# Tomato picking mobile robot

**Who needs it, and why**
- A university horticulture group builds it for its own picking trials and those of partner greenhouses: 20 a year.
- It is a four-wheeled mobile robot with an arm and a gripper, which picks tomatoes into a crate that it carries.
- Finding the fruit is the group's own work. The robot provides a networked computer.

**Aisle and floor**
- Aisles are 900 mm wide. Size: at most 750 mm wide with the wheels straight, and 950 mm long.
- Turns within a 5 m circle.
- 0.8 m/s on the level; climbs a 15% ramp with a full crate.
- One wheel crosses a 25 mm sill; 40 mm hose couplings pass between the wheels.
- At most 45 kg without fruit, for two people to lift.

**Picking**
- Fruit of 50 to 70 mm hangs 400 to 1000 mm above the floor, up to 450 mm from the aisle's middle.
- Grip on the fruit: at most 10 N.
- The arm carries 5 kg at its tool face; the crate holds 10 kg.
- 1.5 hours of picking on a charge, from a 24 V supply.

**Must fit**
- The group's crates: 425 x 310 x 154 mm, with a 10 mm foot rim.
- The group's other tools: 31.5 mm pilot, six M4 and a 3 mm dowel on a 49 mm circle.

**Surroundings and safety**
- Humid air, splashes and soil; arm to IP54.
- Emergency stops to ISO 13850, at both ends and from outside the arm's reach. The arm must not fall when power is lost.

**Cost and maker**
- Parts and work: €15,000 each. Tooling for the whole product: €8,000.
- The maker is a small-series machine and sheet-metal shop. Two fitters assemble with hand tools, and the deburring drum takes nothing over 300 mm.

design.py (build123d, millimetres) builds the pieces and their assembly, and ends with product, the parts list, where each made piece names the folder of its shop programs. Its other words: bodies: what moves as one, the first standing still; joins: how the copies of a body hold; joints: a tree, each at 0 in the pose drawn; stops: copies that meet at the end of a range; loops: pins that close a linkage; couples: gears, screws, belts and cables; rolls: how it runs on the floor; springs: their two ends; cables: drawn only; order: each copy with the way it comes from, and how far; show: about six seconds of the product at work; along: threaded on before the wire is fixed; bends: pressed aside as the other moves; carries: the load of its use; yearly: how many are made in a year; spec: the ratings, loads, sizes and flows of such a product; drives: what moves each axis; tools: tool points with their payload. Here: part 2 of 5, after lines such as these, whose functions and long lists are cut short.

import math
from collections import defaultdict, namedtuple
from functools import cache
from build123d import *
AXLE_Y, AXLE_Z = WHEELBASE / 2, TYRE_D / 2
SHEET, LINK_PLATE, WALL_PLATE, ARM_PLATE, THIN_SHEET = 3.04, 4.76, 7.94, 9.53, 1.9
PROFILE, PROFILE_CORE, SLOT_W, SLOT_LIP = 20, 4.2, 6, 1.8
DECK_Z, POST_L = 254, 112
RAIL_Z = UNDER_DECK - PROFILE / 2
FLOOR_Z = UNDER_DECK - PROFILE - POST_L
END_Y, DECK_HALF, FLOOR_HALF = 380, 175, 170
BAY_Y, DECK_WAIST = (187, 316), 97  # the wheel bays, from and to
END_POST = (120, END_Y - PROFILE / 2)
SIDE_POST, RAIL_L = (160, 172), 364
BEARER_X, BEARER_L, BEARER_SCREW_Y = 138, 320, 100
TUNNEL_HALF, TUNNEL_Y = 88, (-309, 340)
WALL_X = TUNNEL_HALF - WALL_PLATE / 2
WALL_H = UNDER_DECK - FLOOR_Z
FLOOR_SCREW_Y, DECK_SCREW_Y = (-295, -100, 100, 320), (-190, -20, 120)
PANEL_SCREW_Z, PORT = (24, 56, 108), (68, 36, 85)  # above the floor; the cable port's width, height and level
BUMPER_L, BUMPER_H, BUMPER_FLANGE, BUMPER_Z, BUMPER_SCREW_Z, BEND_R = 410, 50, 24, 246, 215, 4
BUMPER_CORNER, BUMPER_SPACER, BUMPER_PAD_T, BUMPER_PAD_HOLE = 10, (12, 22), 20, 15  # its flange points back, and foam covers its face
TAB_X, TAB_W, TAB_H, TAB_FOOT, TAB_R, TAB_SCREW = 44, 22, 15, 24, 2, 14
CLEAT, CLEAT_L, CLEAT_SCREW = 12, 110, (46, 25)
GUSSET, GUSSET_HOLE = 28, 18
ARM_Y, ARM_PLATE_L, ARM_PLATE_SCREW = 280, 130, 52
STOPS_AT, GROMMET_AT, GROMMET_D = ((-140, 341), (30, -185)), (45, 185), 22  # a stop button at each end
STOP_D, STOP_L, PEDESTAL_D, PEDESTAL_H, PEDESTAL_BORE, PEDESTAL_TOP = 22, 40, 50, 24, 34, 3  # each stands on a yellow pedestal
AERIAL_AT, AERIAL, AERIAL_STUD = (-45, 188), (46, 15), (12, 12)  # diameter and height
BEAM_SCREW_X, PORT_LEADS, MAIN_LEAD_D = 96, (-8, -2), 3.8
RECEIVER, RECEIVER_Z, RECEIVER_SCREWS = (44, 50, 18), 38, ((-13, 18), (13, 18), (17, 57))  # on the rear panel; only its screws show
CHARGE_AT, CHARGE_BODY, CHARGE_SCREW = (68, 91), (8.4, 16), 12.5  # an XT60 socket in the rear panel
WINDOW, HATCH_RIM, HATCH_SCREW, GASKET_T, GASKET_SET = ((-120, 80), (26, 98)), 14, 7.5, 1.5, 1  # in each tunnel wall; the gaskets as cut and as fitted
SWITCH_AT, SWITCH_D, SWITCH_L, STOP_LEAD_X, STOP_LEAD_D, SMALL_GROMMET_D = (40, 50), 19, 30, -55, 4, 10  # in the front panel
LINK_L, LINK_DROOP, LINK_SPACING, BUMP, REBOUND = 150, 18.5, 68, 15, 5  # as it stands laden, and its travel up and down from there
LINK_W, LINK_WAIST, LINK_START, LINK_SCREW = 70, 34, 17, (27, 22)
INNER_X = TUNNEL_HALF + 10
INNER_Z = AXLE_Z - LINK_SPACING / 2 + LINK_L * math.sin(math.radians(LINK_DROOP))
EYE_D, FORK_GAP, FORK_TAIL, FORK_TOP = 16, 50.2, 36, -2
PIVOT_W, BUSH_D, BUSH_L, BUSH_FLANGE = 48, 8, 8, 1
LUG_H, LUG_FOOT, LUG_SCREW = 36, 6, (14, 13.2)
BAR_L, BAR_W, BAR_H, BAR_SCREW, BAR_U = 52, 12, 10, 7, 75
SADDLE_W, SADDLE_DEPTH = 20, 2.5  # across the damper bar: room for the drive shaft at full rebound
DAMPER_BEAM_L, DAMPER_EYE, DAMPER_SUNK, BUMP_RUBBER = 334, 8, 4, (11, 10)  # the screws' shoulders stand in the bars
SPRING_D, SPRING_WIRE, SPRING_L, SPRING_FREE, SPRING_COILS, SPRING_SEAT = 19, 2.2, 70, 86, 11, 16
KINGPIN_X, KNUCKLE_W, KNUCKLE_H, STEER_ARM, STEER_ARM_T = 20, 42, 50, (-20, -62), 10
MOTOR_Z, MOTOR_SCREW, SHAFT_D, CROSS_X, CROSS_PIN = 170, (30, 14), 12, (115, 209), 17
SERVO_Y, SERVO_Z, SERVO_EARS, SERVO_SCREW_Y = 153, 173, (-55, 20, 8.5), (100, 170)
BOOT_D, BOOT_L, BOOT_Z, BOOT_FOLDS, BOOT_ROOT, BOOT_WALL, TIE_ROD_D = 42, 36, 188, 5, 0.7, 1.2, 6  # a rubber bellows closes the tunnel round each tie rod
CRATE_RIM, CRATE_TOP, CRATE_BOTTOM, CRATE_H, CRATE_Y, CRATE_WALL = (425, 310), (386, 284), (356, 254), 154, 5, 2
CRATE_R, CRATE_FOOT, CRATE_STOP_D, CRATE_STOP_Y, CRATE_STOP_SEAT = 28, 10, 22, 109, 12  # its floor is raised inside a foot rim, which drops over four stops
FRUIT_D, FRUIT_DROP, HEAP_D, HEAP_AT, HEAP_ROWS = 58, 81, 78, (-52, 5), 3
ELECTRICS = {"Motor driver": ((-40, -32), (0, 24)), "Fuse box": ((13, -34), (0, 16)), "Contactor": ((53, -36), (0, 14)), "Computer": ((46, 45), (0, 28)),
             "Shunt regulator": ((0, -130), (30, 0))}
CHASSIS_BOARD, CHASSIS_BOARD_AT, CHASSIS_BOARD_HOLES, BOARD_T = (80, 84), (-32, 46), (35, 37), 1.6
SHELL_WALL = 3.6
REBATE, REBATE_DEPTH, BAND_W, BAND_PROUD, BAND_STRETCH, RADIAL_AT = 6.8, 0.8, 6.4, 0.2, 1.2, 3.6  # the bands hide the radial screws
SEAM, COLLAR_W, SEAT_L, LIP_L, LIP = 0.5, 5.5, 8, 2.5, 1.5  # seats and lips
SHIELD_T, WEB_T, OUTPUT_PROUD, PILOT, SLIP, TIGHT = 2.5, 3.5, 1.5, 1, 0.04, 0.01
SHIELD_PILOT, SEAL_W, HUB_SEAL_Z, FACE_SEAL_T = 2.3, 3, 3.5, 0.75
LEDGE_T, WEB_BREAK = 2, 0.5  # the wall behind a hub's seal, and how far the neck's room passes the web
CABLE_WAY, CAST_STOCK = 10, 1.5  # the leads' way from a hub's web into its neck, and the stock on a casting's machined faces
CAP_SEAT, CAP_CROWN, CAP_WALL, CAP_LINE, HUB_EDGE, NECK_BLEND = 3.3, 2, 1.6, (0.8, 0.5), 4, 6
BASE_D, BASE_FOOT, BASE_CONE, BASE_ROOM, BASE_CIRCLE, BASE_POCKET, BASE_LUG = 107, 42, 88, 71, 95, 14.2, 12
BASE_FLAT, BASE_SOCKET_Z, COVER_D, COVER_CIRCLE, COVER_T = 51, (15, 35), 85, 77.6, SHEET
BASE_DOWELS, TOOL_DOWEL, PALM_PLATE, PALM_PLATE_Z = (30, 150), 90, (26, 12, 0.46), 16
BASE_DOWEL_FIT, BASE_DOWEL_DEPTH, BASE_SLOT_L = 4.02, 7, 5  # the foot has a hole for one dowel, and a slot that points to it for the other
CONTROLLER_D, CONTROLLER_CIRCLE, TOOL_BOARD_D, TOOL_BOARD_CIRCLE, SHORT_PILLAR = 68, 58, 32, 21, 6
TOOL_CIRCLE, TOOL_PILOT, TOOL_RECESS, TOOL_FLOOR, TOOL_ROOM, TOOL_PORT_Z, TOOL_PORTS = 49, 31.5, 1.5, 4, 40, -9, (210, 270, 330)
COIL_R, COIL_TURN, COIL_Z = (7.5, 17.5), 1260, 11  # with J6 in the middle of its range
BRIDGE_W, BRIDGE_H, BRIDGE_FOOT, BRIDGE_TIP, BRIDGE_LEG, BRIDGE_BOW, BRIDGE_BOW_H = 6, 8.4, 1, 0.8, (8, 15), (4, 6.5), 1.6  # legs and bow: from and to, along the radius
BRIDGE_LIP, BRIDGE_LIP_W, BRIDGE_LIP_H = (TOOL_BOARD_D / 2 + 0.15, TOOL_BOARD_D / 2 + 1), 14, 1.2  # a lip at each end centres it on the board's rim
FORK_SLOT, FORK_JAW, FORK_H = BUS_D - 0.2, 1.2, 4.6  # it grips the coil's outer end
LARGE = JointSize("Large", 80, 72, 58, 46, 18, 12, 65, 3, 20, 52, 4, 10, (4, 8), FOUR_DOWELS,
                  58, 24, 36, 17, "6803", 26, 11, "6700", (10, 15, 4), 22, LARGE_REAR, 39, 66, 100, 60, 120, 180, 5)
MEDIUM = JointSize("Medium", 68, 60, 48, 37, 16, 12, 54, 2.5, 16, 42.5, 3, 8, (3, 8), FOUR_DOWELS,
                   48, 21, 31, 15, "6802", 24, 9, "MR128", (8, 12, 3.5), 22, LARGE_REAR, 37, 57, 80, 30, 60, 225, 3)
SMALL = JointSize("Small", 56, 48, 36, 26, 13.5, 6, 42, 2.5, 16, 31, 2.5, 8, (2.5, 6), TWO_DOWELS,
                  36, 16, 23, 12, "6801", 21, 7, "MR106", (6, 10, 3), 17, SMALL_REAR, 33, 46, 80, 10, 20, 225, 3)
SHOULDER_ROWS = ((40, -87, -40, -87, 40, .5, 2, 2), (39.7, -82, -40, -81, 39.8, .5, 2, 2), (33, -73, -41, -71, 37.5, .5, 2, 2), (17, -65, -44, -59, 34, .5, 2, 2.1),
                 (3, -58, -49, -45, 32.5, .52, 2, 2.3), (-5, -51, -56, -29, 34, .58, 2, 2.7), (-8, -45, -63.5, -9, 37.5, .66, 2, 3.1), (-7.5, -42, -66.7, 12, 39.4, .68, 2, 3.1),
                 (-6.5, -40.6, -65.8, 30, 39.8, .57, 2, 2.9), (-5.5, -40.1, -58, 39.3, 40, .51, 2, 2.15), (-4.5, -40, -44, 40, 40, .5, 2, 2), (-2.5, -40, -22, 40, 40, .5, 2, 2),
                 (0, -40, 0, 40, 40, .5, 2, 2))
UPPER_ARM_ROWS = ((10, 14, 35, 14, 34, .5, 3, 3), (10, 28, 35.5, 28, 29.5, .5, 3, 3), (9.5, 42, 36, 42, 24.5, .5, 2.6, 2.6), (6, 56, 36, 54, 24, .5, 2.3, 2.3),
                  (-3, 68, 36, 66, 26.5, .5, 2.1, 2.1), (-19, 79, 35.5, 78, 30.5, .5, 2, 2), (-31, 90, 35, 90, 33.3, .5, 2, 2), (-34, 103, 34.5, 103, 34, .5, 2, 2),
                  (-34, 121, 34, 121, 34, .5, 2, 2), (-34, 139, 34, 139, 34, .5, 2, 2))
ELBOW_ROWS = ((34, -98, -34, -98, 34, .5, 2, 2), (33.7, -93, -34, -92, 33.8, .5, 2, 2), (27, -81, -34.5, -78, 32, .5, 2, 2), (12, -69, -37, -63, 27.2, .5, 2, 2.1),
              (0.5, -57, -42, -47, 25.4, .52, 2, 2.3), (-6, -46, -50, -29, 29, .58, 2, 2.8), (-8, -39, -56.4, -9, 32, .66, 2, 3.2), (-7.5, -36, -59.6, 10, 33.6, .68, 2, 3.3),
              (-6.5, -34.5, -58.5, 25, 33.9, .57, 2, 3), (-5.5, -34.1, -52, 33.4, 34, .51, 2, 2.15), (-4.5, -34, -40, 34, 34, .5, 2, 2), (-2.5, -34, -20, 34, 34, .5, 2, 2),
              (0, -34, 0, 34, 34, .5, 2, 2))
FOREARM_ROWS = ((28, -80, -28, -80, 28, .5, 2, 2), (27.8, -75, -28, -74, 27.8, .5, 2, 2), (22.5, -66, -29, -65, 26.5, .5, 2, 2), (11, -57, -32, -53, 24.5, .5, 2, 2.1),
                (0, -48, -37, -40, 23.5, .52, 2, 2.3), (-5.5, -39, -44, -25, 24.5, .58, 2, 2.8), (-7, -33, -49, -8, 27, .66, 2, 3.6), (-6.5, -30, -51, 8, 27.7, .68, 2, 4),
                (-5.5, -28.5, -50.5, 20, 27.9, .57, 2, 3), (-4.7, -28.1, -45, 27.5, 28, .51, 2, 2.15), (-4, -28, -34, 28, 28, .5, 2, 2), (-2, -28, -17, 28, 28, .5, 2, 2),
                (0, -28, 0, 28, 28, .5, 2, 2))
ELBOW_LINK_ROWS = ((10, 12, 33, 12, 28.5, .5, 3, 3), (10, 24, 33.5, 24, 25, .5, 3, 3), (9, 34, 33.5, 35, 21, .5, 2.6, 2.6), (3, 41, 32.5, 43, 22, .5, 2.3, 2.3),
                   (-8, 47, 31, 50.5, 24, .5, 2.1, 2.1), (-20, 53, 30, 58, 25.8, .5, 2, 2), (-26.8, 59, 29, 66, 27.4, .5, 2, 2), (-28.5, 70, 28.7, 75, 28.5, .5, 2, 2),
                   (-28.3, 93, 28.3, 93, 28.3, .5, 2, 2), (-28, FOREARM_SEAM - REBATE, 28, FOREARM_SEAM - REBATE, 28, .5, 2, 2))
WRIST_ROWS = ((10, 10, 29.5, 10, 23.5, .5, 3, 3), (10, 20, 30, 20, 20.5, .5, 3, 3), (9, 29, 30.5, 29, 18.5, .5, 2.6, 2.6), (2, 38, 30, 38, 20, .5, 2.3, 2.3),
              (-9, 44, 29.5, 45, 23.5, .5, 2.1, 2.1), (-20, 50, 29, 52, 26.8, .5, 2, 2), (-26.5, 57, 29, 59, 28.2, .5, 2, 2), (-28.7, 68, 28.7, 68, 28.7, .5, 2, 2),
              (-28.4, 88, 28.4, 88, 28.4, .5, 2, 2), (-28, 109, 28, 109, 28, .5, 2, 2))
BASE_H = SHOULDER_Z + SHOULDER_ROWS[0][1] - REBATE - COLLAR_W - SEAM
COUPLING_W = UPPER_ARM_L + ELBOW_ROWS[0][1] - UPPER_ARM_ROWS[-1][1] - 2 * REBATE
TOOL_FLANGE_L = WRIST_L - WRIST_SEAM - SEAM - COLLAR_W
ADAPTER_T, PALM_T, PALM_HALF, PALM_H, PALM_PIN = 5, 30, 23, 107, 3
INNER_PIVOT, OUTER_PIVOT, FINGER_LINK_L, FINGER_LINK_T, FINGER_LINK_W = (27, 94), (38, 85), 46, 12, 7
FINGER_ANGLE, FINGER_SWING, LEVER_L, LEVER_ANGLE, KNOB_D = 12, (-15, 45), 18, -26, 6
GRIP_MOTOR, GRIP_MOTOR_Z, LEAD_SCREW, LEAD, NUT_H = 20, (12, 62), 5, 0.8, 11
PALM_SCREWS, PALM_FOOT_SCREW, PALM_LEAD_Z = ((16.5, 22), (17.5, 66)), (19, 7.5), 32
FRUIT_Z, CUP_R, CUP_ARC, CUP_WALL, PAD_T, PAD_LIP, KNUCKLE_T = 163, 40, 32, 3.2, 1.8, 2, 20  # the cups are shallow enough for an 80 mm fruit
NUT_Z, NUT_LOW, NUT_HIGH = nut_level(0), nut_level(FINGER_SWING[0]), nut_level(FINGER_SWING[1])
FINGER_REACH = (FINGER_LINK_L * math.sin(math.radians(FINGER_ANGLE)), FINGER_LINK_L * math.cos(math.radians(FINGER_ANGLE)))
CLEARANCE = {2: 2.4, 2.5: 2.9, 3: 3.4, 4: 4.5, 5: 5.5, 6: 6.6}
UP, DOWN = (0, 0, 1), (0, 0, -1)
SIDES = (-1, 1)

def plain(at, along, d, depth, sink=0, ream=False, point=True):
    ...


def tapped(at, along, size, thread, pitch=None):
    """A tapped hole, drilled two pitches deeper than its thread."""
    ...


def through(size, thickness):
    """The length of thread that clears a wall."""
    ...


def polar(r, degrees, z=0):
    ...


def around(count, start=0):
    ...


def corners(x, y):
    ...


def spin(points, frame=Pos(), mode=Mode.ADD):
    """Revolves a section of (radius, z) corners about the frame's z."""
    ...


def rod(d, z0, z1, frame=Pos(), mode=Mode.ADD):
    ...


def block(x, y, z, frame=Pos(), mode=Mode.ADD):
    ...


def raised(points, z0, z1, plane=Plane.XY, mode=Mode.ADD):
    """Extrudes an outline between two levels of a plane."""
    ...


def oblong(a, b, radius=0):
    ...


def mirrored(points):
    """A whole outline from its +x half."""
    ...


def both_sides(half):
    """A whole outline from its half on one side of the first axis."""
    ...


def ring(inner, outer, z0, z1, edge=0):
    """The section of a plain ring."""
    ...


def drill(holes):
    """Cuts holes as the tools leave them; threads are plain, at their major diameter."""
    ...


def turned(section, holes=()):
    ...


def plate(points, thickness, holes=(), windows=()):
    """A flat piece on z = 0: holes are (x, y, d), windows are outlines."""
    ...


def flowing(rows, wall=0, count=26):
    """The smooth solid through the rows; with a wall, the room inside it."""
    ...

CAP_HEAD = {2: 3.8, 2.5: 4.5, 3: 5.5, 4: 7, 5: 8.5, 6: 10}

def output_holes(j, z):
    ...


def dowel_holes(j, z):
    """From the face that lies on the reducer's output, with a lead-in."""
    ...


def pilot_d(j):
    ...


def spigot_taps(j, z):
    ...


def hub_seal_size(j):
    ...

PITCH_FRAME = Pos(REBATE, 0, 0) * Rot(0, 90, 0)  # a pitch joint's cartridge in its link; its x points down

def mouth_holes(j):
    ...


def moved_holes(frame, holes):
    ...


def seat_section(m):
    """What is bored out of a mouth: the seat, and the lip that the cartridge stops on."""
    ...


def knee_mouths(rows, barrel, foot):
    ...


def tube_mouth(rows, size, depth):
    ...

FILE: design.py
def shell_room(rows, mouths, hub=None):
    """The cast room inside a link; it stops short of the seats, of the ledge behind the hub's seal and of the hub's web, and opens into the room under the cap."""
    with BuildPart() as room:
        add(flowing(rows, SHELL_WALL))
        for m in mouths:
            rod(m.size.shell + 2, 1, -m.depth - LIP_L, m.frame, Mode.SUBTRACT)
        if hub:
            seal, back = hub_seal_size(hub)[1] / 2, HUB_SEAL_Z + SEAL_W + LEDGE_T
            spin([(0, 0), (seal + back, 0), (seal, back), (0, back)], PITCH_FRAME, Mode.SUBTRACT)
            rod(hub.cap - 4, hub.output, hub.output + WEB_T + WEB_BREAK, PITCH_FRAME)
            if hub is not SMALL:  # against the arm's side loads the web runs on into the neck's walls, on each side of the leads' way
                for s in SIDES:
                    block((-hub.seat / 2, 0), (s * CABLE_WAY / 2, s * hub.shell / 2), (hub.output - PILOT - CAST_STOCK, hub.hub), PITCH_FRAME, Mode.SUBTRACT)
            block((-50, 50), (-50, 50), (-50, hub.out_circle / 2 + 3), mode=Mode.SUBTRACT)
    return room.part


def knee_shell(rows, barrel, foot):
    """A link that rises from a roll joint and holds a pitch joint in its barrel."""
    mouths = knee_mouths(rows, barrel, foot)
    with BuildPart() as part:
        add(flowing(rows))
        for m in mouths:
            rod(m.size.shell - 2 * REBATE_DEPTH, -REBATE - 1, 0, m.frame)
        add(shell_room(rows, mouths), mode=Mode.SUBTRACT)
        for m in mouths:
            spin(seat_section(m), m.frame, Mode.SUBTRACT)
        drill([h for m in mouths for h in moved_holes(m.frame, mouth_holes(m.size))])
    return part.part


def hub_section(j):
    return [(0, SEAM), (j.shell / 2, SEAM), (j.shell / 2, j.hub - REBATE, -HUB_EDGE), (0, j.hub - REBATE)]


def hub_bore_section(j):
    """The room round the reducer, with the seat for its seal and the pilot for its output."""
    seal, ledge = hub_seal_size(j)[1] / 2, HUB_SEAL_Z + SEAL_W
    return [(0, 0), (seal + 0.3, 0), (seal + 0.3, SEAM), (seal, SEAM + 0.3), (seal, ledge), (j.seat / 2 + 0.5, ledge), (j.seat / 2 + 0.5, j.output - PILOT),
            (pilot_d(j) / 2, j.output - PILOT), (pilot_d(j) / 2, j.output), (0, j.output)]


def cap_seat_section(j):
    top = j.hub - REBATE
    return [(0, j.output + WEB_T), (j.cap / 2 - 2, j.output + WEB_T), (j.cap / 2 - 2, top - CAP_SEAT), (j.cap / 2 + 0.25, top - CAP_SEAT), (j.cap / 2 + 0.25, top + 1), (0, top + 1)]


def cable_slot(j):
    """The way through the web, from the centre tube to the neck."""
    return oblong((-j.cap / 2 + 3, 4), (-4, 4), 3.9)


def cap_taps(j):
    return [tapped(polar(j.out_circle / 2, a, j.output + WEB_T), DOWN, 2, through(2, WEB_T)) for a in around(3)]


def web_holes(j):
    return [*output_holes(j, j.output + WEB_T), *cap_taps(j)]


def hub_and_neck(rows, hub):
    with BuildPart() as part:
        add(flowing(rows))
        spin(hub_section(hub), PITCH_FRAME)
        fillet(part.edges(Select.NEW), NECK_BLEND)
    return part.part


def hub_shell(rows, hub, mouth):
    """A link that is screwed to a pitch joint's output and swells into a tube."""
    with BuildPart() as part:
        add(hub_and_neck(rows, hub))
        rod(mouth.size.shell - 2 * REBATE_DEPTH, -REBATE - 1, 0, mouth.frame)
        add(shell_room(rows, (mouth,), hub), mode=Mode.SUBTRACT)
        spin(seat_section(mouth), mouth.frame, Mode.SUBTRACT)
        spin(hub_bore_section(hub), PITCH_FRAME, Mode.SUBTRACT)
        spin(cap_seat_section(hub), PITCH_FRAME, Mode.SUBTRACT)
        raised(cable_slot(hub), hub.output - PILOT - 1, hub.output + WEB_T + 1, Plane(PITCH_FRAME), Mode.SUBTRACT)
        drill([*moved_holes(mouth.frame, mouth_holes(mouth.size)), *moved_holes(PITCH_FRAME, [*web_holes(hub), *dowel_holes(hub, hub.output)])])
    return part.part


SHOULDER = (SHOULDER_ROWS, LARGE, LARGE)
UPPER_ARM = (UPPER_ARM_ROWS, LARGE, tube_mouth(UPPER_ARM_ROWS, MEDIUM, SEAT_L))
ELBOW_HOUSING = (ELBOW_ROWS, MEDIUM, MEDIUM)
ELBOW_LINK = (ELBOW_LINK_ROWS, MEDIUM, tube_mouth(ELBOW_LINK_ROWS, SMALL, SMALL.deep_seat))
FOREARM = (FOREARM_ROWS, SMALL, SMALL)
WRIST = (WRIST_ROWS, SMALL, tube_mouth(WRIST_ROWS, SMALL, SMALL.deep_seat))


def make_shoulder(): return knee_shell(*SHOULDER)
def make_upper_arm(): return hub_shell(*UPPER_ARM)
def make_elbow_housing(): return knee_shell(*ELBOW_HOUSING)
def make_elbow_link(): return hub_shell(*ELBOW_LINK)
def make_forearm(): return knee_shell(*FOREARM)
def make_wrist(): return hub_shell(*WRIST)


def coupling_section():
    """The sleeve that joins the upper arm's two shells."""
    spigot, bore, end = (MEDIUM.seat - SLIP) / 2, MEDIUM.seat / 2 - 5.5, SEAT_L - 0.3
    return [(bore, -end, 0.5), (spigot, -end, 0.5), (spigot, 0), (MEDIUM.shell / 2, 0, 0.3), (MEDIUM.shell / 2, COUPLING_W, 0.3), (spigot, COUPLING_W),
            (spigot, COUPLING_W + end, 0.5), (bore, COUPLING_W + end, 0.5)]


COUPLING_HOLES = [*spigot_taps(MEDIUM, -RADIAL_AT), *spigot_taps(MEDIUM, COUPLING_W + RADIAL_AT)]


def make_coupling():
    return turned(coupling_section(), COUPLING_HOLES)


CAP_SCREW_SEAT = 4.8  # above the hub's web


def cap_holes(j):
    return [plain(polar(j.out_circle / 2, a, CAP_SCREW_SEAT), DOWN, CLEARANCE[2], CAP_SCREW_SEAT + 1) for a in around(3)]


def cap(j):
    r, top = j.cap / 2, j.hub - j.web_x
    with BuildPart() as part:
        with BuildSketch(Plane.XZ):
            with BuildLine():
                Polyline((r, top + 0.2), (r, top - CAP_SEAT + GASKET_SET), (r - 2.4, top - CAP_SEAT + GASKET_SET), (r - 2.4, top + 0.6 - CAP_WALL))
                TangentArc((0, top + CAP_CROWN - CAP_WALL), (r - 2.4, top + 0.6 - CAP_WALL), tangent=(1, 0))
                Line((0, top + CAP_CROWN - CAP_WALL), (0, top + CAP_CROWN))
                TangentArc((0, top + CAP_CROWN), (r, top + 0.2), tangent=(1, 0))
            make_face()
        revolve(axis=Axis.Z)
        line = j.out_circle / 2 - 4.5
        crown = top + CAP_CROWN - (CAP_CROWN - 0.2) * (line / r) ** 2
        spin(ring(2 * line - CAP_LINE[0], 2 * line + CAP_LINE[0], crown - CAP_LINE[1], crown + 1), mode=Mode.SUBTRACT)
        for a in around(3):
            rod(6.4, 0, top, Pos(polar(j.out_circle / 2 - 0.2, a)))
        drill([*cap_holes(j), *(plain(h.at + Vector(0, 0, top), DOWN, 4.2, top, point=False) for h in cap_holes(j))])
    return part.part


def cap_gasket(j):
    return turned(ring(j.cap - 4, j.cap + 0.3, 0, GASKET_T))


def make_large_cap(): return cap(LARGE)
def make_medium_cap(): return cap(MEDIUM)
def make_small_cap(): return cap(SMALL)
def make_large_cap_gasket(): return cap_gasket(LARGE)
def make_medium_cap_gasket(): return cap_gasket(MEDIUM)
def make_small_cap_gasket(): return cap_gasket(SMALL)


def band_sizes(j):
    """Inside and outside as cut; it is stretched over its shell."""
    return round(j.shell - 2 * REBATE_DEPTH - BAND_STRETCH, 1), j.shell + 2 * BAND_PROUD


def band(j):
    return turned(ring(*band_sizes(j), 0, BAND_W))


def make_large_band(): return band(LARGE)
def make_medium_band(): return band(MEDIUM)
def make_small_band(): return band(SMALL)


def base_section():
    seat, top, r = LARGE.seat / 2, BASE_H - LARGE.deep_seat, LARGE.shell / 2
    return [(COVER_D / 2 + 0.2, 0), (BASE_D / 2, 0, 0.5), (BASE_D / 2, BASE_FOOT, -45), (r, BASE_CONE, -70), (r, BASE_H - REBATE), (r - REBATE_DEPTH, BASE_H - REBATE),
            (r - REBATE_DEPTH, BASE_H), (seat, BASE_H, 0.4), (seat, top), (seat - LIP, top), (seat - LIP, top - LIP_L), (BASE_ROOM / 2, top - LIP_L - 1),
            (BASE_ROOM / 2, COVER_T + 0.2), (COVER_D / 2 + 0.2, COVER_T + 0.2)]


BASE_BOLTS = [plain(polar(BASE_CIRCLE / 2, a, BASE_LUG), DOWN, CLEARANCE[6], BASE_LUG + 1) for a in around(6)]
BASE_SOCKETS = [tapped((0, -BASE_FLAT, z), (0, 1, 0), 12, 19, pitch=1) for z in BASE_SOCKET_Z]
BASE_HOLES = [*(h._replace(at=h.at - Vector(0, 0, BASE_LUG), along=Vector(UP)) for h in BASE_BOLTS), *moved_holes(Pos(0, 0, BASE_H), mouth_holes(LARGE)),
              *(tapped(polar(COVER_CIRCLE / 2, a, COVER_T + 0.2), UP, 2, 6) for a in around(3, 90))]
BASE_DOWEL_HOLE = plain(polar(BASE_CIRCLE / 2, BASE_DOWELS[0]), UP, BASE_DOWEL_FIT, BASE_DOWEL_DEPTH, ream=True)
BASE_SLOT_AT, BASE_SLOT_DEPTH = polar(BASE_CIRCLE / 2, BASE_DOWELS[1]), BASE_DOWEL_DEPTH + 0.5
BASE_POCKET_OUTLINE = oblong((-BASE_POCKET / 2, BASE_POCKET / 2), (BASE_LUG, BASE_CONE + 8), 2.1)
BASE_POCKET_FLOOR = BASE_CIRCLE / 2 - 5.5


def make_base():
    with BuildPart() as part:
        spin(base_section())
        for a in around(6):
            raised(BASE_POCKET_OUTLINE, BASE_POCKET_FLOOR, BASE_D, Plane.YZ.rotated((0, 0, a)), Mode.SUBTRACT)
        block((-BASE_D, BASE_D), (-BASE_D, -BASE_FLAT), (0, BASE_CONE), mode=Mode.SUBTRACT)
        with BuildSketch(), Locations(BASE_SLOT_AT):
            SlotOverall(BASE_SLOT_L, BASE_DOWEL_FIT)
        extrude(amount=BASE_SLOT_DEPTH, mode=Mode.SUBTRACT)
        drill([*BASE_HOLES, BASE_DOWEL_HOLE, *BASE_SOCKETS])
    return part.part


COVER_HOLES = [*(plain(polar(COVER_CIRCLE / 2, a), UP, 2.4, COVER_T + 0.5, sink=4.6) for a in around(3, 90)),
               *(tapped(polar(CONTROLLER_CIRCLE / 2, a, COVER_T), DOWN, 2, through(2, COVER_T)) for a in around(3, 90))]


def make_base_cover():
    with BuildPart() as part:
        rod(COVER_D, 0, COVER_T)
        drill(COVER_HOLES)
    return part.part


def tool_flange_section():
    """z = 0 is the tool face: a 31.5 mm pilot, and six M4 and a dowel on a 49 mm circle."""
    r, seat, end = SMALL.shell / 2, SMALL.seat / 2, -TOOL_FLANGE_L
    return [(0, -TOOL_RECESS), (TOOL_PILOT / 2, -TOOL_RECESS), (TOOL_PILOT / 2, 0, 0.3), (r, 0, 0.6), (r, end + REBATE), (r - REBATE_DEPTH, end + REBATE), (r - REBATE_DEPTH, end),
            (seat, end, 0.4), (seat, end + SEAT_L), (TOOL_ROOM / 2, end + SEAT_L), (TOOL_ROOM / 2, -TOOL_FLOOR), (0, -TOOL_FLOOR)]


TOOL_MOUTH = Pos(0, 0, -TOOL_FLANGE_L) * Rot(180, 0, 0)
TOOL_FLANGE_HOLES = [*(tapped(polar(TOOL_CIRCLE / 2, a), DOWN, 4, 8) for a in around(6)), *moved_holes(TOOL_MOUTH, mouth_holes(SMALL)),
                     plain(polar(TOOL_CIRCLE / 2, TOOL_DOWEL), DOWN, 2.98, 5.5, ream=True),
                     *(tapped(polar(SMALL.shell / 2, a, TOOL_PORT_Z), -polar(1, a), 8, 10.5, pitch=1) for a in TOOL_PORTS)]


def make_tool_flange():
    return turned(tool_flange_section(), TOOL_FLANGE_HOLES)


TOOL_BOARD_SCREWS = [(s * TOOL_BOARD_CIRCLE / 2, 0) for s in SIDES]


def make_coil_bridge():
    """Its two arms keep J6's coil off the plugs, and the fork on one takes the coil's pull."""
    (inner, outer), slot, half, top = BRIDGE_LEG, COIL_R[1], FORK_SLOT / 2, BRIDGE_H + FORK_H
    end, under, (rim, lip) = slot + half + FORK_JAW, BRIDGE_H - BRIDGE_TIP, BRIDGE_LIP
    with BuildPart() as lips:
        spin([(rim, -BRIDGE_LIP_H, 0.4), (lip, -BRIDGE_LIP_H), (lip, BRIDGE_FOOT, 0.4), (outer - 0.5, BRIDGE_FOOT), (outer - 0.5, 0), (rim, 0)])
        block((-TOOL_ROOM / 2, TOOL_ROOM / 2), (-BRIDGE_LIP_W / 2, BRIDGE_LIP_W / 2), (-BRIDGE_LIP_H, BRIDGE_FOOT), mode=Mode.INTERSECT)
    with BuildPart() as part:
        spin([(BRIDGE_BOW[0], 0), (outer, 0), (outer, under - (end - outer)), (end, under), (end, top, 0.4), (slot + half, top, 0.3), (slot + half, BRIDGE_H), (slot - half, BRIDGE_H),
              (slot - half, top, 0.3), (slot - half - FORK_JAW, top), (slot - half - FORK_JAW, BRIDGE_H), (inner, BRIDGE_H, -2), (inner, BRIDGE_BOW_H), (BRIDGE_BOW[0], BRIDGE_BOW_H)])
        block((-TOOL_ROOM / 2, TOOL_ROOM / 2), (-BRIDGE_W / 2, BRIDGE_W / 2), (0, top), mode=Mode.INTERSECT)
        block((-TOOL_ROOM / 2, 0), (-BRIDGE_W, BRIDGE_W), (BRIDGE_H, top), mode=Mode.SUBTRACT)
        add(lips.part)
        with BuildSketch():
            Circle(BRIDGE_BOW[1])
            Circle(BRIDGE_BOW[0], mode=Mode.SUBTRACT)
            split(bisect_by=Plane.XZ)
        extrude(amount=BRIDGE_BOW_H)
        with BuildSketch(Plane.XY.offset(BRIDGE_FOOT)):
            SlotCenterToCenter(TOOL_BOARD_CIRCLE, CAP_HEAD[2] + 0.4)
        extrude(amount=BRIDGE_H, mode=Mode.SUBTRACT)
        drill([plain((x, y, BRIDGE_FOOT), DOWN, CLEARANCE[2], BRIDGE_FOOT + 1) for x, y in TOOL_BOARD_SCREWS])
    return part.part


def panel_socket(d, length):
    """Round socket of the M8 or M12 series, with its key."""
    with BuildPart() as part:
        spin([(0, -length), (d / 2, -length), (d / 2, 0), (d / 2 + 1.5, 0), (d / 2 + 1.5, 3), (d / 2 - 1.5, 3), (d / 2 - 1.5, -2), (0, -2)])
        block((d / 2 - 2.3, d / 2 - 1.4), (-0.6, 0.6), (-2, 2))
    return part.part


def angled_plug(d):
    """Its cable leaves along +x."""
    with BuildPart() as part:
        spin([(0, -2), (d / 2 - 1.5, -2), (d / 2 - 1.5, 3), (d / 2 + 1, 3), (d / 2 + 1, d + 1), (d / 2, d + 1), (d / 2, 2.2 * d, 1), (0, 2.2 * d)])
        block((d / 2 - 2.4, d / 2), (-0.7, 0.7), (-2, 2.1), mode=Mode.SUBTRACT)
        spin([(0, 0), (0.42 * d, 0), (0.3 * d, 2.2 * d), (0, 2.2 * d)], Pos(0, 0, 1.7 * d) * Rot(0, 90, 0))
    return part.part


def make_teach_button():
    return turned([(0, -8), (4, -8), (4, 0), (6, 0), (6, 2, 0.5), (4.2, 2), (4.2, 3.5, -1), (0, 3.5)])


def make_record_button():
    return turned([(0, -8), (4, -8), (4, 0), (5, 0), (5, 4), (6, 4), (6, 12, -2), (0, 12)])


# ---------------------------------------------------------------- the gripper
ALONG_Y = Plane(origin=(0, 0, 0), x_dir=(1, 0, 0), z_dir=(0, -1, 0))  # outlines in (x, z)
ADAPTER_SECTION = [(0, -1.2), ((TOOL_PILOT - SLIP) / 2, -1.2, 0.4), ((TOOL_PILOT - SLIP) / 2, 0), (SMALL.shell / 2, 0, 0.5), (SMALL.shell / 2, ADAPTER_T, 0.5), (0, ADAPTER_T)]

ADAPTER_BOLTS = [plain(polar(TOOL_CIRCLE / 2, a, ADAPTER_T), DOWN, CLEARANCE[4], ADAPTER_T + 0.5) for a in (60, 120, 240, 300)]
ADAPTER_SCREWS = [plain((x, y, 0), UP, CLEARANCE[3], ADAPTER_T + 0.5, sink=7) for x, y in corners(*PALM_FOOT_SCREW)]
ADAPTER_HOLES = [*ADAPTER_BOLTS, *ADAPTER_SCREWS, plain(polar(TOOL_CIRCLE / 2, TOOL_DOWEL, ADAPTER_T), DOWN, 3.02, ADAPTER_T + 0.5, ream=True)]


def make_gripper_adapter():
    return turned(ADAPTER_SECTION, ADAPTER_HOLES)


PALM_OUTLINE = mirrored([(PALM_HALF, ADAPTER_T), (PALM_HALF + 1, 72, -22), (OUTER_PIVOT[0] + 12, OUTER_PIVOT[1] - 1, -4), (INNER_PIVOT[0] + 2, INNER_PIVOT[1] + 7, -12), (12, PALM_H, -30)])
LINK_ROOM_FLOOR, LINK_ROOM_ROOF = NUT_LOW - NUT_H / 2, NUT_HIGH + NUT_H / 2


def palm_pins(side):
    """Tight in the front half, a slip fit in the back."""
    return [plain((s * x, 0, z), (0, side, 0), PALM_PIN - 0.02 * side, PALM_T / 2 + 1, ream=True) for s in SIDES for x, z in (INNER_PIVOT, OUTER_PIVOT)]


def palm_holes(side):
    """side 1: the front half, which is tapped; -1: the back half."""
    spots = [(s * x, z) for s in SIDES for x, z in PALM_SCREWS]
    if side > 0:
        joining = [tapped((x, 0, z), (0, 1, 0), 3, 8) for x, z in spots]
    else:
        joining = [plain((x, -PALM_T / 2, z), (0, 1, 0), d, depth, point=d < 5) for x, z in spots for d, depth in ((CLEARANCE[3], PALM_T / 2 + 1), (6, 5))]
    return [*palm_pins(side), *joining, *(tapped((h.at.X, h.at.Y, ADAPTER_T), UP, 3, 7.5) for h in ADAPTER_SCREWS if h.at.Y * side > 0)]


MOTOR_HALF = GRIP_MOTOR / 2 + 0.05
PALM_POCKETS = (  # outline and depth of the motor's pocket, the room for nut and links, and the ways for screw and lead
    (oblong((-MOTOR_HALF, MOTOR_HALF), (GRIP_MOTOR_Z[0] - 0.05, GRIP_MOTOR_Z[1] + 0.05), 3.5), MOTOR_HALF),
    (mirrored([(56, LINK_ROOM_FLOOR), (56, PALM_H + 5), (10, PALM_H + 5), (10, LINK_ROOM_ROOF, -1)]), FINGER_LINK_T / 2 + 0.1),
    (oblong((-3.5, 3.5), (GRIP_MOTOR_Z[1] - 4, LINK_ROOM_FLOOR + 4)), 3.5),
    (oblong((-PALM_HALF - 5, 4 - MOTOR_HALF), (PALM_LEAD_Z - 2.7, PALM_LEAD_Z + 2.7)), 2.2))


def palm_half(side):
    with BuildPart() as part:
        raised(PALM_OUTLINE, 0, -side * PALM_T / 2, ALONG_Y)
        for points, depth in PALM_POCKETS:
            raised(points, 0, -side * depth, ALONG_Y, Mode.SUBTRACT)
        drill(palm_holes(side))
    return part.part


def make_palm_front(): return palm_half(1)
def make_palm_back(): return palm_half(-1)
def make_palm_plate(): return plate(oblong(*((-v / 2, v / 2) for v in PALM_PLATE[:2]), 1), PALM_PLATE[2])


def make_grip_motor():
    with BuildPart() as part:
        raised(oblong((-GRIP_MOTOR / 2, GRIP_MOTOR / 2), (GRIP_MOTOR_Z[1] - 20, GRIP_MOTOR_Z[1]), 3.6), -GRIP_MOTOR / 2, GRIP_MOTOR / 2, ALONG_Y)
        spin([(0, GRIP_MOTOR_Z[0]), (6.4, GRIP_MOTOR_Z[0]), (6.4, GRIP_MOTOR_Z[0] + 5), (9, GRIP_MOTOR_Z[0] + 5), (9, GRIP_MOTOR_Z[1] - 20), (0, GRIP_MOTOR_Z[1] - 20)])
        rod(LEAD_SCREW + 0.06, GRIP_MOTOR_Z[1] - 10, GRIP_MOTOR_Z[1], mode=Mode.SUBTRACT)
    return part.part


def make_grip_screw():
    return turned([(0, GRIP_MOTOR_Z[1] - 9.9), (LEAD_SCREW / 2, GRIP_MOTOR_Z[1] - 9.9), (LEAD_SCREW / 2, LINK_ROOM_ROOF - 0.5, 0.4), (0, LINK_ROOM_ROOF - 0.5)])


JAW = KNOB_D / 2 + 0.04
NUT_OUTLINE = mirrored([(14, -NUT_H / 2, 0.5), (14, -JAW), (5.4, -JAW, -2.5), (5.4, JAW, -2.5), (13.4, JAW), (13.4, NUT_H / 2, 0.5)])
NUT_HOLES = [tapped((0, 0, NUT_H / 2), DOWN, LEAD_SCREW, through(LEAD_SCREW, NUT_H))]


def make_grip_nut():
    """Its jaws take the knobs of both levers."""
    with BuildPart() as part:
        raised(NUT_OUTLINE, -FINGER_LINK_T / 2, FINGER_LINK_T / 2, ALONG_Y)
        drill(NUT_HOLES)
    return part.part


FINGER_LINK_HOLES = [plain((0, y, FINGER_LINK_T / 2), DOWN, PALM_PIN + 0.03, FINGER_LINK_T + 1, ream=True) for y in (0, FINGER_LINK_L)]


def finger_link(lever):
    """It runs along y from its pivot on the palm."""
    turn = 180 + FINGER_ANGLE - LEVER_ANGLE
    with BuildPart() as part:
        with BuildSketch():
            with Locations((0, FINGER_LINK_L / 2)):
                SlotCenterToCenter(FINGER_LINK_L, FINGER_LINK_W, rotation=90)
            if lever:
                with Locations(Rot(0, 0, turn)):
                    Polygon((0, -2.5), (LEVER_L, -0.9), (LEVER_L, 0.9), (0, 2.5), align=None)
                with Locations(polar(LEVER_L, turn)):
                    Circle(KNOB_D / 2)
                offset(amount=2.5)  # out and in again rounds the hollow corners
                offset(amount=-2.5)
        extrude(amount=FINGER_LINK_T / 2, both=True)
        drill(FINGER_LINK_HOLES)
    return part.part


def make_inner_link(): return finger_link(True)
def make_outer_link(): return finger_link(False)


FINGER_PINS = [(x + FINGER_REACH[0], z + FINGER_REACH[1]) for x, z in (INNER_PIVOT, OUTER_PIVOT)]
FINGER_HOLES = [plain((x, KNUCKLE_T / 2, z), (0, -1, 0), PALM_PIN + 0.1, KNUCKLE_T + 1) for x, z in FINGER_PINS]
PAD_X = FRUIT_D / 2 - 0.3  # the pads give a little
CUP = Pos(PAD_X - CUP_R, 0, FRUIT_Z) * Rot(0, 90, 0)  # the middle of a cup's sphere; z points to its crown
on_cup = lambda r, angle: (r * math.sin(math.radians(angle)), r * math.cos(math.radians(angle)))
LIP_AT = on_cup(CUP_R + PAD_LIP, CUP_ARC)
CUP_EDGE = (LIP_AT[0] + PAD_LIP, LIP_AT[1] + 1)  # radius and level of the hard rim, behind the rubber lip


def make_finger():
    """A round cup on a forked knuckle, in the gripper's own coordinates."""
    (x0, z0), (x1, z1) = FINGER_PINS
    with BuildPart() as part:
        with Locations(CUP):
            Sphere(CUP_R + PAD_T + CUP_WALL)
        rod(2 * CUP_EDGE[0], CUP_EDGE[1], 2 * CUP_R, CUP, Mode.INTERSECT)
        raised([(x0 - 5, z0 - 3, -4), (x1, z1 - 7.5, -4), (x1 + 7, z1 - 1, -4), (x0 + 6, z0 + 11, -6), (x0 - 4, FRUIT_Z), (x0 - 10, FRUIT_Z - 17)], -KNUCKLE_T / 2, KNUCKLE_T / 2, ALONG_Y)
        raised([(x0 - 8.5, z0 + 4.6), (x0 + 3, z0 + 4.6), (x1 + 0.5, z1 + 7), (x1 + 12, z1 + 13), (x1 + 12, z1 - 20), (x0 - 8.5, z1 - 20)],
               -FINGER_LINK_T / 2 - 0.3, FINGER_LINK_T / 2 + 0.3, ALONG_Y, Mode.SUBTRACT)
        with Locations(CUP):
            Sphere(CUP_R + PAD_T, mode=Mode.SUBTRACT)
        drill(FINGER_HOLES)
    return part.part


def make_finger_pad():
    """It lines the whole cup, and ends in a round lip over the cup's rim."""
    back, (rim, level) = CUP_R + PAD_T, CUP_EDGE
    heel = (math.sqrt(back ** 2 - level ** 2), level)
    with BuildPart() as part:
        with BuildSketch(Plane.XZ):
            with BuildLine():
                TangentArc((0, CUP_R), on_cup(CUP_R, CUP_ARC), tangent=(1, 0))
                ThreePointArc(on_cup(CUP_R, CUP_ARC), (LIP_AT[0], LIP_AT[1] - PAD_LIP), (rim, LIP_AT[1]))
                Polyline((rim, LIP_AT[1]), (rim, level), heel)
                TangentArc((0, back), heel, tangent=(1, 0))
                Line((0, back), (0, CUP_R))
            make_face()
        revolve(axis=Axis.Z)
    return part.part


def tomato(d):
    """Round, with a flat at its foot and a stalk in its dimple."""
    r = d / 2
    with BuildPart() as part:
        with BuildSketch(Plane.XZ):
            with BuildLine():
                ThreePointArc((0.28 * r, -0.96 * r), (r, 0), (0.28 * r, 0.96 * r))
                Polyline((0.28 * r, 0.96 * r), (2.5, 0.86 * r), (2, 1.05 * r), (0, 1.05 * r), (0, -0.96 * r), (0.28 * r, -0.96 * r))
            make_face()
        revolve(axis=Axis.Z)
    return part.part


def make_picked_tomato(): return tomato(FRUIT_D)
def make_tomato(): return tomato(HEAP_D)


# ---------------------------------------------------------------- the frame
def profile_outline():
    """20 x 20 profile with four 6 mm slots."""
    h, lip = PROFILE / 2, PROFILE / 2 - SLOT_LIP
    side = [(-h + 1, -h), (-SLOT_W / 2, -h), (-SLOT_W / 2, -lip), (-5.5, -lip), (-5.5, -6.6), (-2.9, -4), (2.9, -4), (5.5, -6.6), (5.5, -lip), (SLOT_W / 2, -lip), (SLOT_W / 2, -h), (h - 1, -h)]
    return [(x * c - y * s, x * s + y * c) for c, s in ((1, 0), (0, 1), (-1, 0), (0, -1)) for x, y in side]


def profile(length, holes=()):
    """It lies along z, about its middle."""
    with BuildPart() as part:
        raised(profile_outline(), -length / 2, length / 2)
        rod(PROFILE_CORE, -length / 2, length / 2, mode=Mode.SUBTRACT)
        if holes:
            drill(holes)
    return part.part


def core_taps(length):
    return [tapped((0, 0, s * length / 2), (0, 0, -s), 5, 13) for s in SIDES]


def cross_holes(at, d, depth=PROFILE + 1):
    return [plain((0, PROFILE / 2, s * at), (0, -1, 0), d, depth, point=depth > PROFILE) for s in SIDES]


POST_HOLES = core_taps(POST_L)
END_BEAM_HOLES = cross_holes(END_POST[0], CLEARANCE[5])
RAIL_HOLES = cross_holes(SIDE_POST[1], CLEARANCE[5])
DAMPER_BEAM_HOLES = [*core_taps(DAMPER_BEAM_L), *cross_holes(WALL_X, CLEARANCE[4]), *cross_holes(WALL_X, 7.6, 6.2)]


def make_post(): return profile(POST_L, POST_HOLES)
def make_end_beam(): return profile(2 * DECK_HALF, END_BEAM_HOLES)
def make_side_rail(): return profile(RAIL_L, RAIL_HOLES)
def make_damper_beam(): return profile(DAMPER_BEAM_L, DAMPER_BEAM_HOLES)
def make_crate_bearer(): return profile(BEARER_L)


POSTS = [*corners(*END_POST), *corners(*SIDE_POST)]
ARM_PLATE_SCREWS = [(x, ARM_Y + y) for x, y in corners(WALL_X, ARM_PLATE_SCREW)]
DECK_SCREWS = [(s * WALL_X, y) for s in SIDES for y in DECK_SCREW_Y]
FLOOR_SCREWS = [*((s * WALL_X, y) for s in SIDES for y in FLOOR_SCREW_Y), *((s * CLEAT_SCREW[1], TUNNEL_Y[0] + CLEAT / 2) for s in SIDES)]
TAB_SCREWS = [(s * TAB_X, TAB_SCREW - END_Y) for s in SIDES]
BEAM_SCREWS = [(s * BEAM_SCREW_X, -END_POST[1]) for s in SIDES]
CRATE_STOPS = [(x, CRATE_Y + y) for x, y in corners(SIDE_POST[0], CRATE_STOP_Y)]
ELECTRICS_SCREWS = [(x + s * dx, y + s * dy) for (x, y), (dx, dy) in ELECTRICS.values() for s in SIDES]
CHASSIS_PILLARS = [(CHASSIS_BOARD_AT[0] + x, CHASSIS_BOARD_AT[1] + y) for x, y in corners(*CHASSIS_BOARD_HOLES)]


def bayed(half, waist):
    """The outline of floor and deck, cut back at the four wheel bays."""
    near, far = BAY_Y
    return mirrored([(half, -END_Y, -2), (half, -far, -2), (waist, -far, -4), (waist, -near, -4), (half, -near, -2),
                     (half, near, -2), (waist, near, -4), (waist, far, -4), (half, far, -2), (half, END_Y, -2)])


def sized(spots, d):
    return [(x, y, d) for x, y in spots]


FLOOR_TAPS = [tapped((x, y, SHEET), DOWN, 3, through(3, SHEET)) for x, y in CHASSIS_PILLARS]


def make_floor():
    return plate(bayed(FLOOR_HALF, TUNNEL_HALF + 3), SHEET, [*sized(POSTS, CLEARANCE[5]), *sized([*FLOOR_SCREWS, *TAB_SCREWS, *ELECTRICS_SCREWS], CLEARANCE[4]), *FLOOR_TAPS])


PEDESTAL_HOLES = [tapped(polar((PEDESTAL_D + PEDESTAL_BORE) / 4, a), UP, 4, 8.5) for a in around(2)]
PEDESTAL_SCREWS = [(x + h.at.X, y + h.at.Y) for x, y in STOPS_AT for h in PEDESTAL_HOLES]


def make_deck():
    return plate(bayed(DECK_HALF, DECK_WAIST), SHEET, [*sized([*POSTS, *BEAM_SCREWS, *CRATE_STOPS, *corners(BEARER_X, BEARER_SCREW_Y)], CLEARANCE[5]),
                                                      *sized([*DECK_SCREWS, *ARM_PLATE_SCREWS, *PEDESTAL_SCREWS], CLEARANCE[4]), *sized(STOPS_AT, STOP_D + 2), (*GROMMET_AT, GROMMET_D),
                                                      (*AERIAL_AT, AERIAL_STUD[0] + 0.3)])


# A tunnel wall's x is the rover's y, its y the height above the floor.
PIVOT_LEVELS = (INNER_Z, INNER_Z + LINK_SPACING)
HATCH_SCREWS = [(y, z) for y in (WINDOW[0][0] - HATCH_SCREW, sum(WINDOW[0]) / 2, WINDOW[0][1] + HATCH_SCREW) for z in (WINDOW[1][0] - HATCH_SCREW, WINDOW[1][1] + HATCH_SCREW)]
BOOT_Y = AXLE_Y + STEER_ARM[1]
WALL_TAPS = [*(tapped((y, 0, WALL_PLATE / 2), (0, 1, 0), 4, 8.5) for y in FLOOR_SCREW_Y),
             *(tapped((y, WALL_H, WALL_PLATE / 2), (0, -1, 0), 4, 9) for y in (*DECK_SCREW_Y, ARM_Y - ARM_PLATE_SCREW, ARM_Y + ARM_PLATE_SCREW)),
             *(tapped((s * AXLE_Y, WALL_H - PROFILE, WALL_PLATE / 2), (0, -1, 0), 4, 7.5) for s in SIDES),
             *(tapped((y, z, WALL_PLATE / 2), (way, 0, 0), 4, 9.5) for y, way in zip(TUNNEL_Y, (1, -1)) for z in PANEL_SCREW_Z),
             *(tapped((y, z, WALL_PLATE), DOWN, 4, through(4, WALL_PLATE)) for y, z in HATCH_SCREWS),
             *(tapped((s * AXLE_Y + y, level + z - FLOOR_Z, WALL_PLATE), DOWN, 4, through(4, WALL_PLATE)) for s in SIDES for level in PIVOT_LEVELS for y, z in corners(*LUG_SCREW))]
SERVO_PLATE_Z = SERVO_Z - WALL_PLATE / 2
WALL_DRILLED = [*(plain((y - AXLE_Y, MOTOR_Z + z - FLOOR_Z, WALL_PLATE), DOWN, CLEARANCE[5], WALL_PLATE + 1) for y, z in corners(*MOTOR_SCREW)),
                *(plain((y, SERVO_PLATE_Z - FLOOR_Z, WALL_PLATE), DOWN, CLEARANCE[4], WALL_PLATE + 1) for y in SERVO_SCREW_Y)]


def window(margin=0):
    return oblong(*((a - margin, b + margin) for a, b in WINDOW), 8)


def make_tunnel_wall():
    notch = lambda y: [(y + 10.2, WALL_H), (y + 10.2, WALL_H - PROFILE), (y - 10.2, WALL_H - PROFILE), (y - 10.2, WALL_H)]
    edge = [(TUNNEL_Y[0], 0), (TUNNEL_Y[1], 0), (TUNNEL_Y[1], WALL_H), *notch(AXLE_Y), *notch(-AXLE_Y), (TUNNEL_Y[0], WALL_H)]
    return plate(edge, WALL_PLATE, [(-AXLE_Y, MOTOR_Z - FLOOR_Z, 24.4), (BOOT_Y, BOOT_Z - FLOOR_Z, BOOT_D), *WALL_TAPS, *WALL_DRILLED], [window()])


def make_hatch():
    """Behind a side cover; it gives onto fuses and boards."""
    return plate(window(HATCH_RIM), THIN_SHEET, sized(HATCH_SCREWS, CLEARANCE[4]))


def make_hatch_gasket():
    return plate(window(HATCH_RIM), GASKET_T, sized(HATCH_SCREWS, CLEARANCE[4]), [window()])


PANEL_SCREWS = [(s * WALL_X, z) for s in SIDES for z in PANEL_SCREW_Z]
CLEAT_SCREWS = [(s * CLEAT_SCREW[0], CLEAT / 2) for s in SIDES]
PANEL_OUTLINE = oblong((-TUNNEL_HALF - 2, TUNNEL_HALF + 2), (0.3, WALL_H - 0.3), 2)


def port_outline(margin=0):
    (w, h, level) = PORT
    return oblong((-w / 2 - margin, w / 2 + margin), (level - h / 2 - margin, level + h / 2 + margin), h / 2 - 1 + margin)


CHARGE_SCREWS = [(CHARGE_AT[0], CHARGE_AT[1] + s * CHARGE_SCREW) for s in SIDES]


def charge_outline(margin=0):
    return oblong(*((at - size / 2 - margin, at + size / 2 + margin) for at, size in zip(CHARGE_AT, CHARGE_BODY)), 1)


def make_rear_panel():
    return plate(PANEL_OUTLINE, THIN_SHEET, [*sized([*PANEL_SCREWS, *CLEAT_SCREWS], CLEARANCE[4]), *sized([*RECEIVER_SCREWS, *CHARGE_SCREWS], CLEARANCE[3])], [port_outline(), charge_outline(0.2)])


def make_front_panel():
    """It carries the main switch."""
    return plate(PANEL_OUTLINE, THIN_SHEET, [*sized(PANEL_SCREWS, CLEARANCE[4]), (STOP_LEAD_X, PORT[2], SMALL_GROMMET_D), (*SWITCH_AT, SWITCH_D + 0.3)])


def make_port_trim():
    """A blind grommet in the cable port; the main leads are pushed through its membrane."""
    with BuildPart() as part:
        raised(port_outline(), 0, THIN_SHEET)
        for z in (-1, THIN_SHEET):
            raised(port_outline(2), z, z + 1)
        raised(port_outline(-1.5), 0, THIN_SHEET + 1, mode=Mode.SUBTRACT)
        drill([plain((x, PORT[2], 0), DOWN, MAIN_LEAD_D, 2) for x in PORT_LEADS])
    return part.part


def make_side_cover():
    return plate(oblong((-RAIL_L / 2, RAIL_L / 2), (-WALL_H / 2 + 0.5, WALL_H / 2 - 0.5), 2), THIN_SHEET, sized([(s * SIDE_POST[1], 0) for s in SIDES], CLEARANCE[5]))


CLEAT_HOLES = [*(tapped((s * CLEAT_SCREW[0], -CLEAT / 2, 0), (0, 1, 0), 4, through(4, CLEAT)) for s in SIDES),
               *(tapped((s * CLEAT_SCREW[1], 0, -CLEAT / 2), UP, 4, through(4, CLEAT)) for s in SIDES)]


def make_panel_cleat():
    with BuildPart() as part:
        Box(CLEAT_L, CLEAT, CLEAT)
        drill(CLEAT_HOLES)
    return part.part


ARM_PLATE_HOLES = [*(tapped(polar(BASE_CIRCLE / 2, a, ARM_PLATE), DOWN, 6, through(6, ARM_PLATE)) for a in around(6)),
                   *(plain(polar(BASE_CIRCLE / 2, a, ARM_PLATE), DOWN, 3.98, ARM_PLATE + 1, ream=True) for a in BASE_DOWELS),
                   *(plain((x, y - ARM_Y, ARM_PLATE), DOWN, CLEARANCE[4], ARM_PLATE + 1) for x, y in ARM_PLATE_SCREWS)]


def make_arm_plate():
    return plate(oblong((-DECK_WAIST + 2, DECK_WAIST - 2), (-ARM_PLATE_L / 2, ARM_PLATE_L / 2), 8), ARM_PLATE, ARM_PLATE_HOLES)


def angle_bracket(width, leg, foot, thickness, radius, holes, corner=0):
    """Bent sheet: its foot lies on z = 0 and runs along +y, its leg stands up on y = 0."""
    with BuildPart() as part:
        raised([(0, 0, -radius - thickness), (foot, 0), (foot, thickness), (thickness, thickness, -radius), (thickness, leg), (0, leg)], -width / 2, width / 2, Plane.YZ)
        if corner:
            fillet([*part.edges().filter_by(Axis.Z).group_by(Axis.Y)[-1], *part.edges().filter_by(Axis.Y).group_by(Axis.Z)[-1]], corner)
        drill(holes)
    return part.part


BUMPER_HOLES = [plain((s * END_POST[0], 0, BUMPER_Z - BUMPER_SCREW_Z), (0, 1, 0), CLEARANCE[5], SHEET + 1) for s in SIDES]
TAB_HOLES = [plain((0, TAB_SCREW, 0), UP, CLEARANCE[4], 3), *(plain((s * 5, 0, TAB_H - 4.5), (0, 1, 0), 4, 3) for s in SIDES)]


def make_bumper(): return angle_bracket(BUMPER_L, BUMPER_H, BUMPER_FLANGE, SHEET, BEND_R, BUMPER_HOLES, BUMPER_CORNER)
def make_towing_tab(): return angle_bracket(TAB_W, TAB_H, TAB_FOOT, THIN_SHEET, TAB_R, TAB_HOLES)


def make_bumper_pad():
    """It covers the bumper's face below the bend; the screws' heads lie deep in its holes."""
    return plate(oblong((-BUMPER_L / 2, BUMPER_L / 2), (BEND_R + SHEET, BUMPER_H), BUMPER_CORNER), BUMPER_PAD_T, [(h.at.X, h.at.Z, BUMPER_PAD_HOLE) for h in BUMPER_HOLES])


def make_bumper_spacer():
    return turned(ring(5.3, BUMPER_SPACER[0], 0, BUMPER_SPACER[1], 0.3))


def make_gusset():
    """Cast corner bracket for 20 mm profile; its legs run along +x and -z."""
    with BuildPart() as part:
        raised([(0, 0), (0, -GUSSET), (3, -GUSSET), (GUSSET, -3), (GUSSET, 0)], -9, 9, ALONG_Y)
        block((3, GUSSET), (-7, 7), (-GUSSET, -3), mode=Mode.SUBTRACT)
        drill([plain((GUSSET_HOLE, 0, -3), UP, CLEARANCE[5], 4), plain((3, 0, -GUSSET_HOLE), (-1, 0, 0), CLEARANCE[5], 4)])
    return part.part


# ---------------------------------------------------------------- suspension and wheels
def pivot_bore(z):
    return plain((0, PIVOT_W / 2, z), (0, -1, 0), BUSH_D, PIVOT_W + 1, ream=True)


LUG_RIB = (7, 7.5)  # how far it reaches beyond the pivot, and its half height
LUG_BACK = TUNNEL_HALF - INNER_X
LUG_FACE = LUG_BACK + LUG_FOOT
LUG_HOLES = [pivot_bore(0), *(plain((LUG_FACE, y, z), (-1, 0, 0), CLEARANCE[4], LUG_FOOT + 0.5) for y, z in corners(*LUG_SCREW))]


def make_pivot_lug():
    with BuildPart() as part:
        block((LUG_BACK, LUG_FACE), (-PIVOT_W / 2, PIVOT_W / 2), (-LUG_H / 2, LUG_H / 2))
        block((LUG_BACK, LUG_RIB[0]), (-PIVOT_W / 2, PIVOT_W / 2), (-LUG_RIB[1], LUG_RIB[1]))
        drill(LUG_HOLES)
    return part.part


EYE_R = EYE_D / 2
FORK_OUTLINE = [(-EYE_R, -EYE_R, 0.1 - EYE_R), (FORK_TAIL, -EYE_R), (FORK_TAIL, FORK_TOP), (13, FORK_TOP, -10), (3.3, EYE_R, -7), (-EYE_R, EYE_R, 0.1 - EYE_R)]
FORK_GAP_OUTLINE = oblong((-EYE_R - 4, 14), (-FORK_GAP / 2, FORK_GAP / 2), 3.5)
FORK_HOLES = [*(plain((0, s * LINK_W / 2, 0), (0, -s, 0), 6, (LINK_W - FORK_GAP) / 2 + 1, ream=True) for s in SIDES),
              *(tapped((LINK_SCREW[0], s * LINK_SCREW[1], FORK_TOP), DOWN, 4, through(4, EYE_D / 2 + FORK_TOP)) for s in SIDES)]


def make_link_fork():
    with BuildPart() as part:
        raised(FORK_OUTLINE, -LINK_W / 2, LINK_W / 2, ALONG_Y)
        raised(FORK_GAP_OUTLINE, -EYE_R, EYE_R, mode=Mode.SUBTRACT)
        drill(FORK_HOLES)
    return part.part


LINK_SCREWS = [(LINK_L / 2 + x, y) for x, y in corners(LINK_L / 2 - LINK_SCREW[0], LINK_SCREW[1])]
BAR_SCREWS = [(BAR_U, s * BAR_SCREW) for s in SIDES]


def make_wishbone():
    wide, waist, far = LINK_W / 2, LINK_WAIST / 2, LINK_L - LINK_START
    side = [(LINK_START, -wide, -2), (FORK_TAIL + 2, -wide, -8), (61, -waist, -10), (LINK_L - 61, -waist, -10), (LINK_L - FORK_TAIL - 2, -wide, -8), (far, -wide, -2)]
    windows = [[(u(26), -13, -4), (u(44), -13, -6), (u(64), 0, -5), (u(44), 13, -6), (u(26), 13, -4)] for u in (lambda v: v, lambda v: LINK_L - v)]
    return plate(both_sides(side), LINK_PLATE, sized([*LINK_SCREWS, *BAR_SCREWS], CLEARANCE[4]), windows)


SADDLE_Z, SADDLE_T = BAR_H / 2 - SADDLE_DEPTH, BAR_H - SADDLE_DEPTH
SADDLE_OUTLINE = oblong((-BAR_W, BAR_W), (-SADDLE_W / 2, SADDLE_W / 2))
BAR_HOLES = [plain((0, 0, SADDLE_Z), DOWN, CLEARANCE[5], SADDLE_T + 1), *(tapped((0, s * BAR_SCREW, SADDLE_Z), DOWN, 4, through(4, SADDLE_T)) for s in SIDES),
             *(tapped((0, s * (BAR_L / 2 - DAMPER_SUNK), 0), (0, -s, 0), 5, 9.5) for s in SIDES),
             *(plain((0, s * BAR_L / 2, 0), (0, -s, 0), 6, DAMPER_SUNK, point=False) for s in SIDES)]


def make_damper_bar():
    with BuildPart() as part:
        Box(BAR_W, BAR_L, BAR_H)
        raised(SADDLE_OUTLINE, SADDLE_Z, BAR_H / 2, mode=Mode.SUBTRACT)
        drill(BAR_HOLES)
    return part.part


def link_frame(level, droop=LINK_DROOP):
    return Pos(INNER_X, 0, level) * Rot(0, droop, 0)


BAR_ON_LINK = Pos(BAR_U, 0, FORK_TOP + LINK_PLATE + BAR_H / 2)
DAMPER_TOP = Vector(DAMPER_BEAM_L / 2 + BAR_H / 2, 0, RAIL_Z)
DAMPER_FOOT = (link_frame(INNER_Z) * BAR_ON_LINK).position
DAMPER_L = (DAMPER_TOP - DAMPER_FOOT).length
REBOUND_STROKE, BUMP_STROKE = (DAMPER_L - (DAMPER_TOP - (link_frame(INNER_Z, LINK_DROOP - lift) * BAR_ON_LINK).position).length for lift in (-REBOUND, BUMP))
PISTON_Z = (66, 71)


def damper_eye(z):
    half, frame = DAMPER_EYE / 2 - 0.05, Pos(0, 0, z) * Rot(90, 0, 0)
    spin([(0, -half), (5.5, -half, 0.7), (5.5, half, 0.7), (0, half)], frame)
    rod(6.03, -DAMPER_EYE, DAMPER_EYE, frame, Mode.SUBTRACT)


def make_damper_body():
    guide, roof = PISTON_Z[0] + REBOUND_STROKE, PISTON_Z[1] + BUMP_STROKE
    with BuildPart() as part:
        spin([(2.04, 44), (6.5, 44, 0.6), (6.5, DAMPER_L - 11), (3.5, DAMPER_L - 8), (3.5, DAMPER_L - 3), (0, DAMPER_L - 3), (0, roof), (4.54, roof), (4.54, guide), (2.04, guide)])
        damper_eye(DAMPER_L)
    return part.part


def make_bump_rubber():
    """On the rod, inside the spring; it takes the last fifth of the stroke."""
    (d, length), z = BUMP_RUBBER, SPRING_SEAT + 2
    return turned([(2, z), (d / 2, z), (d / 2, z + length, 1.5), (2, z + length)])
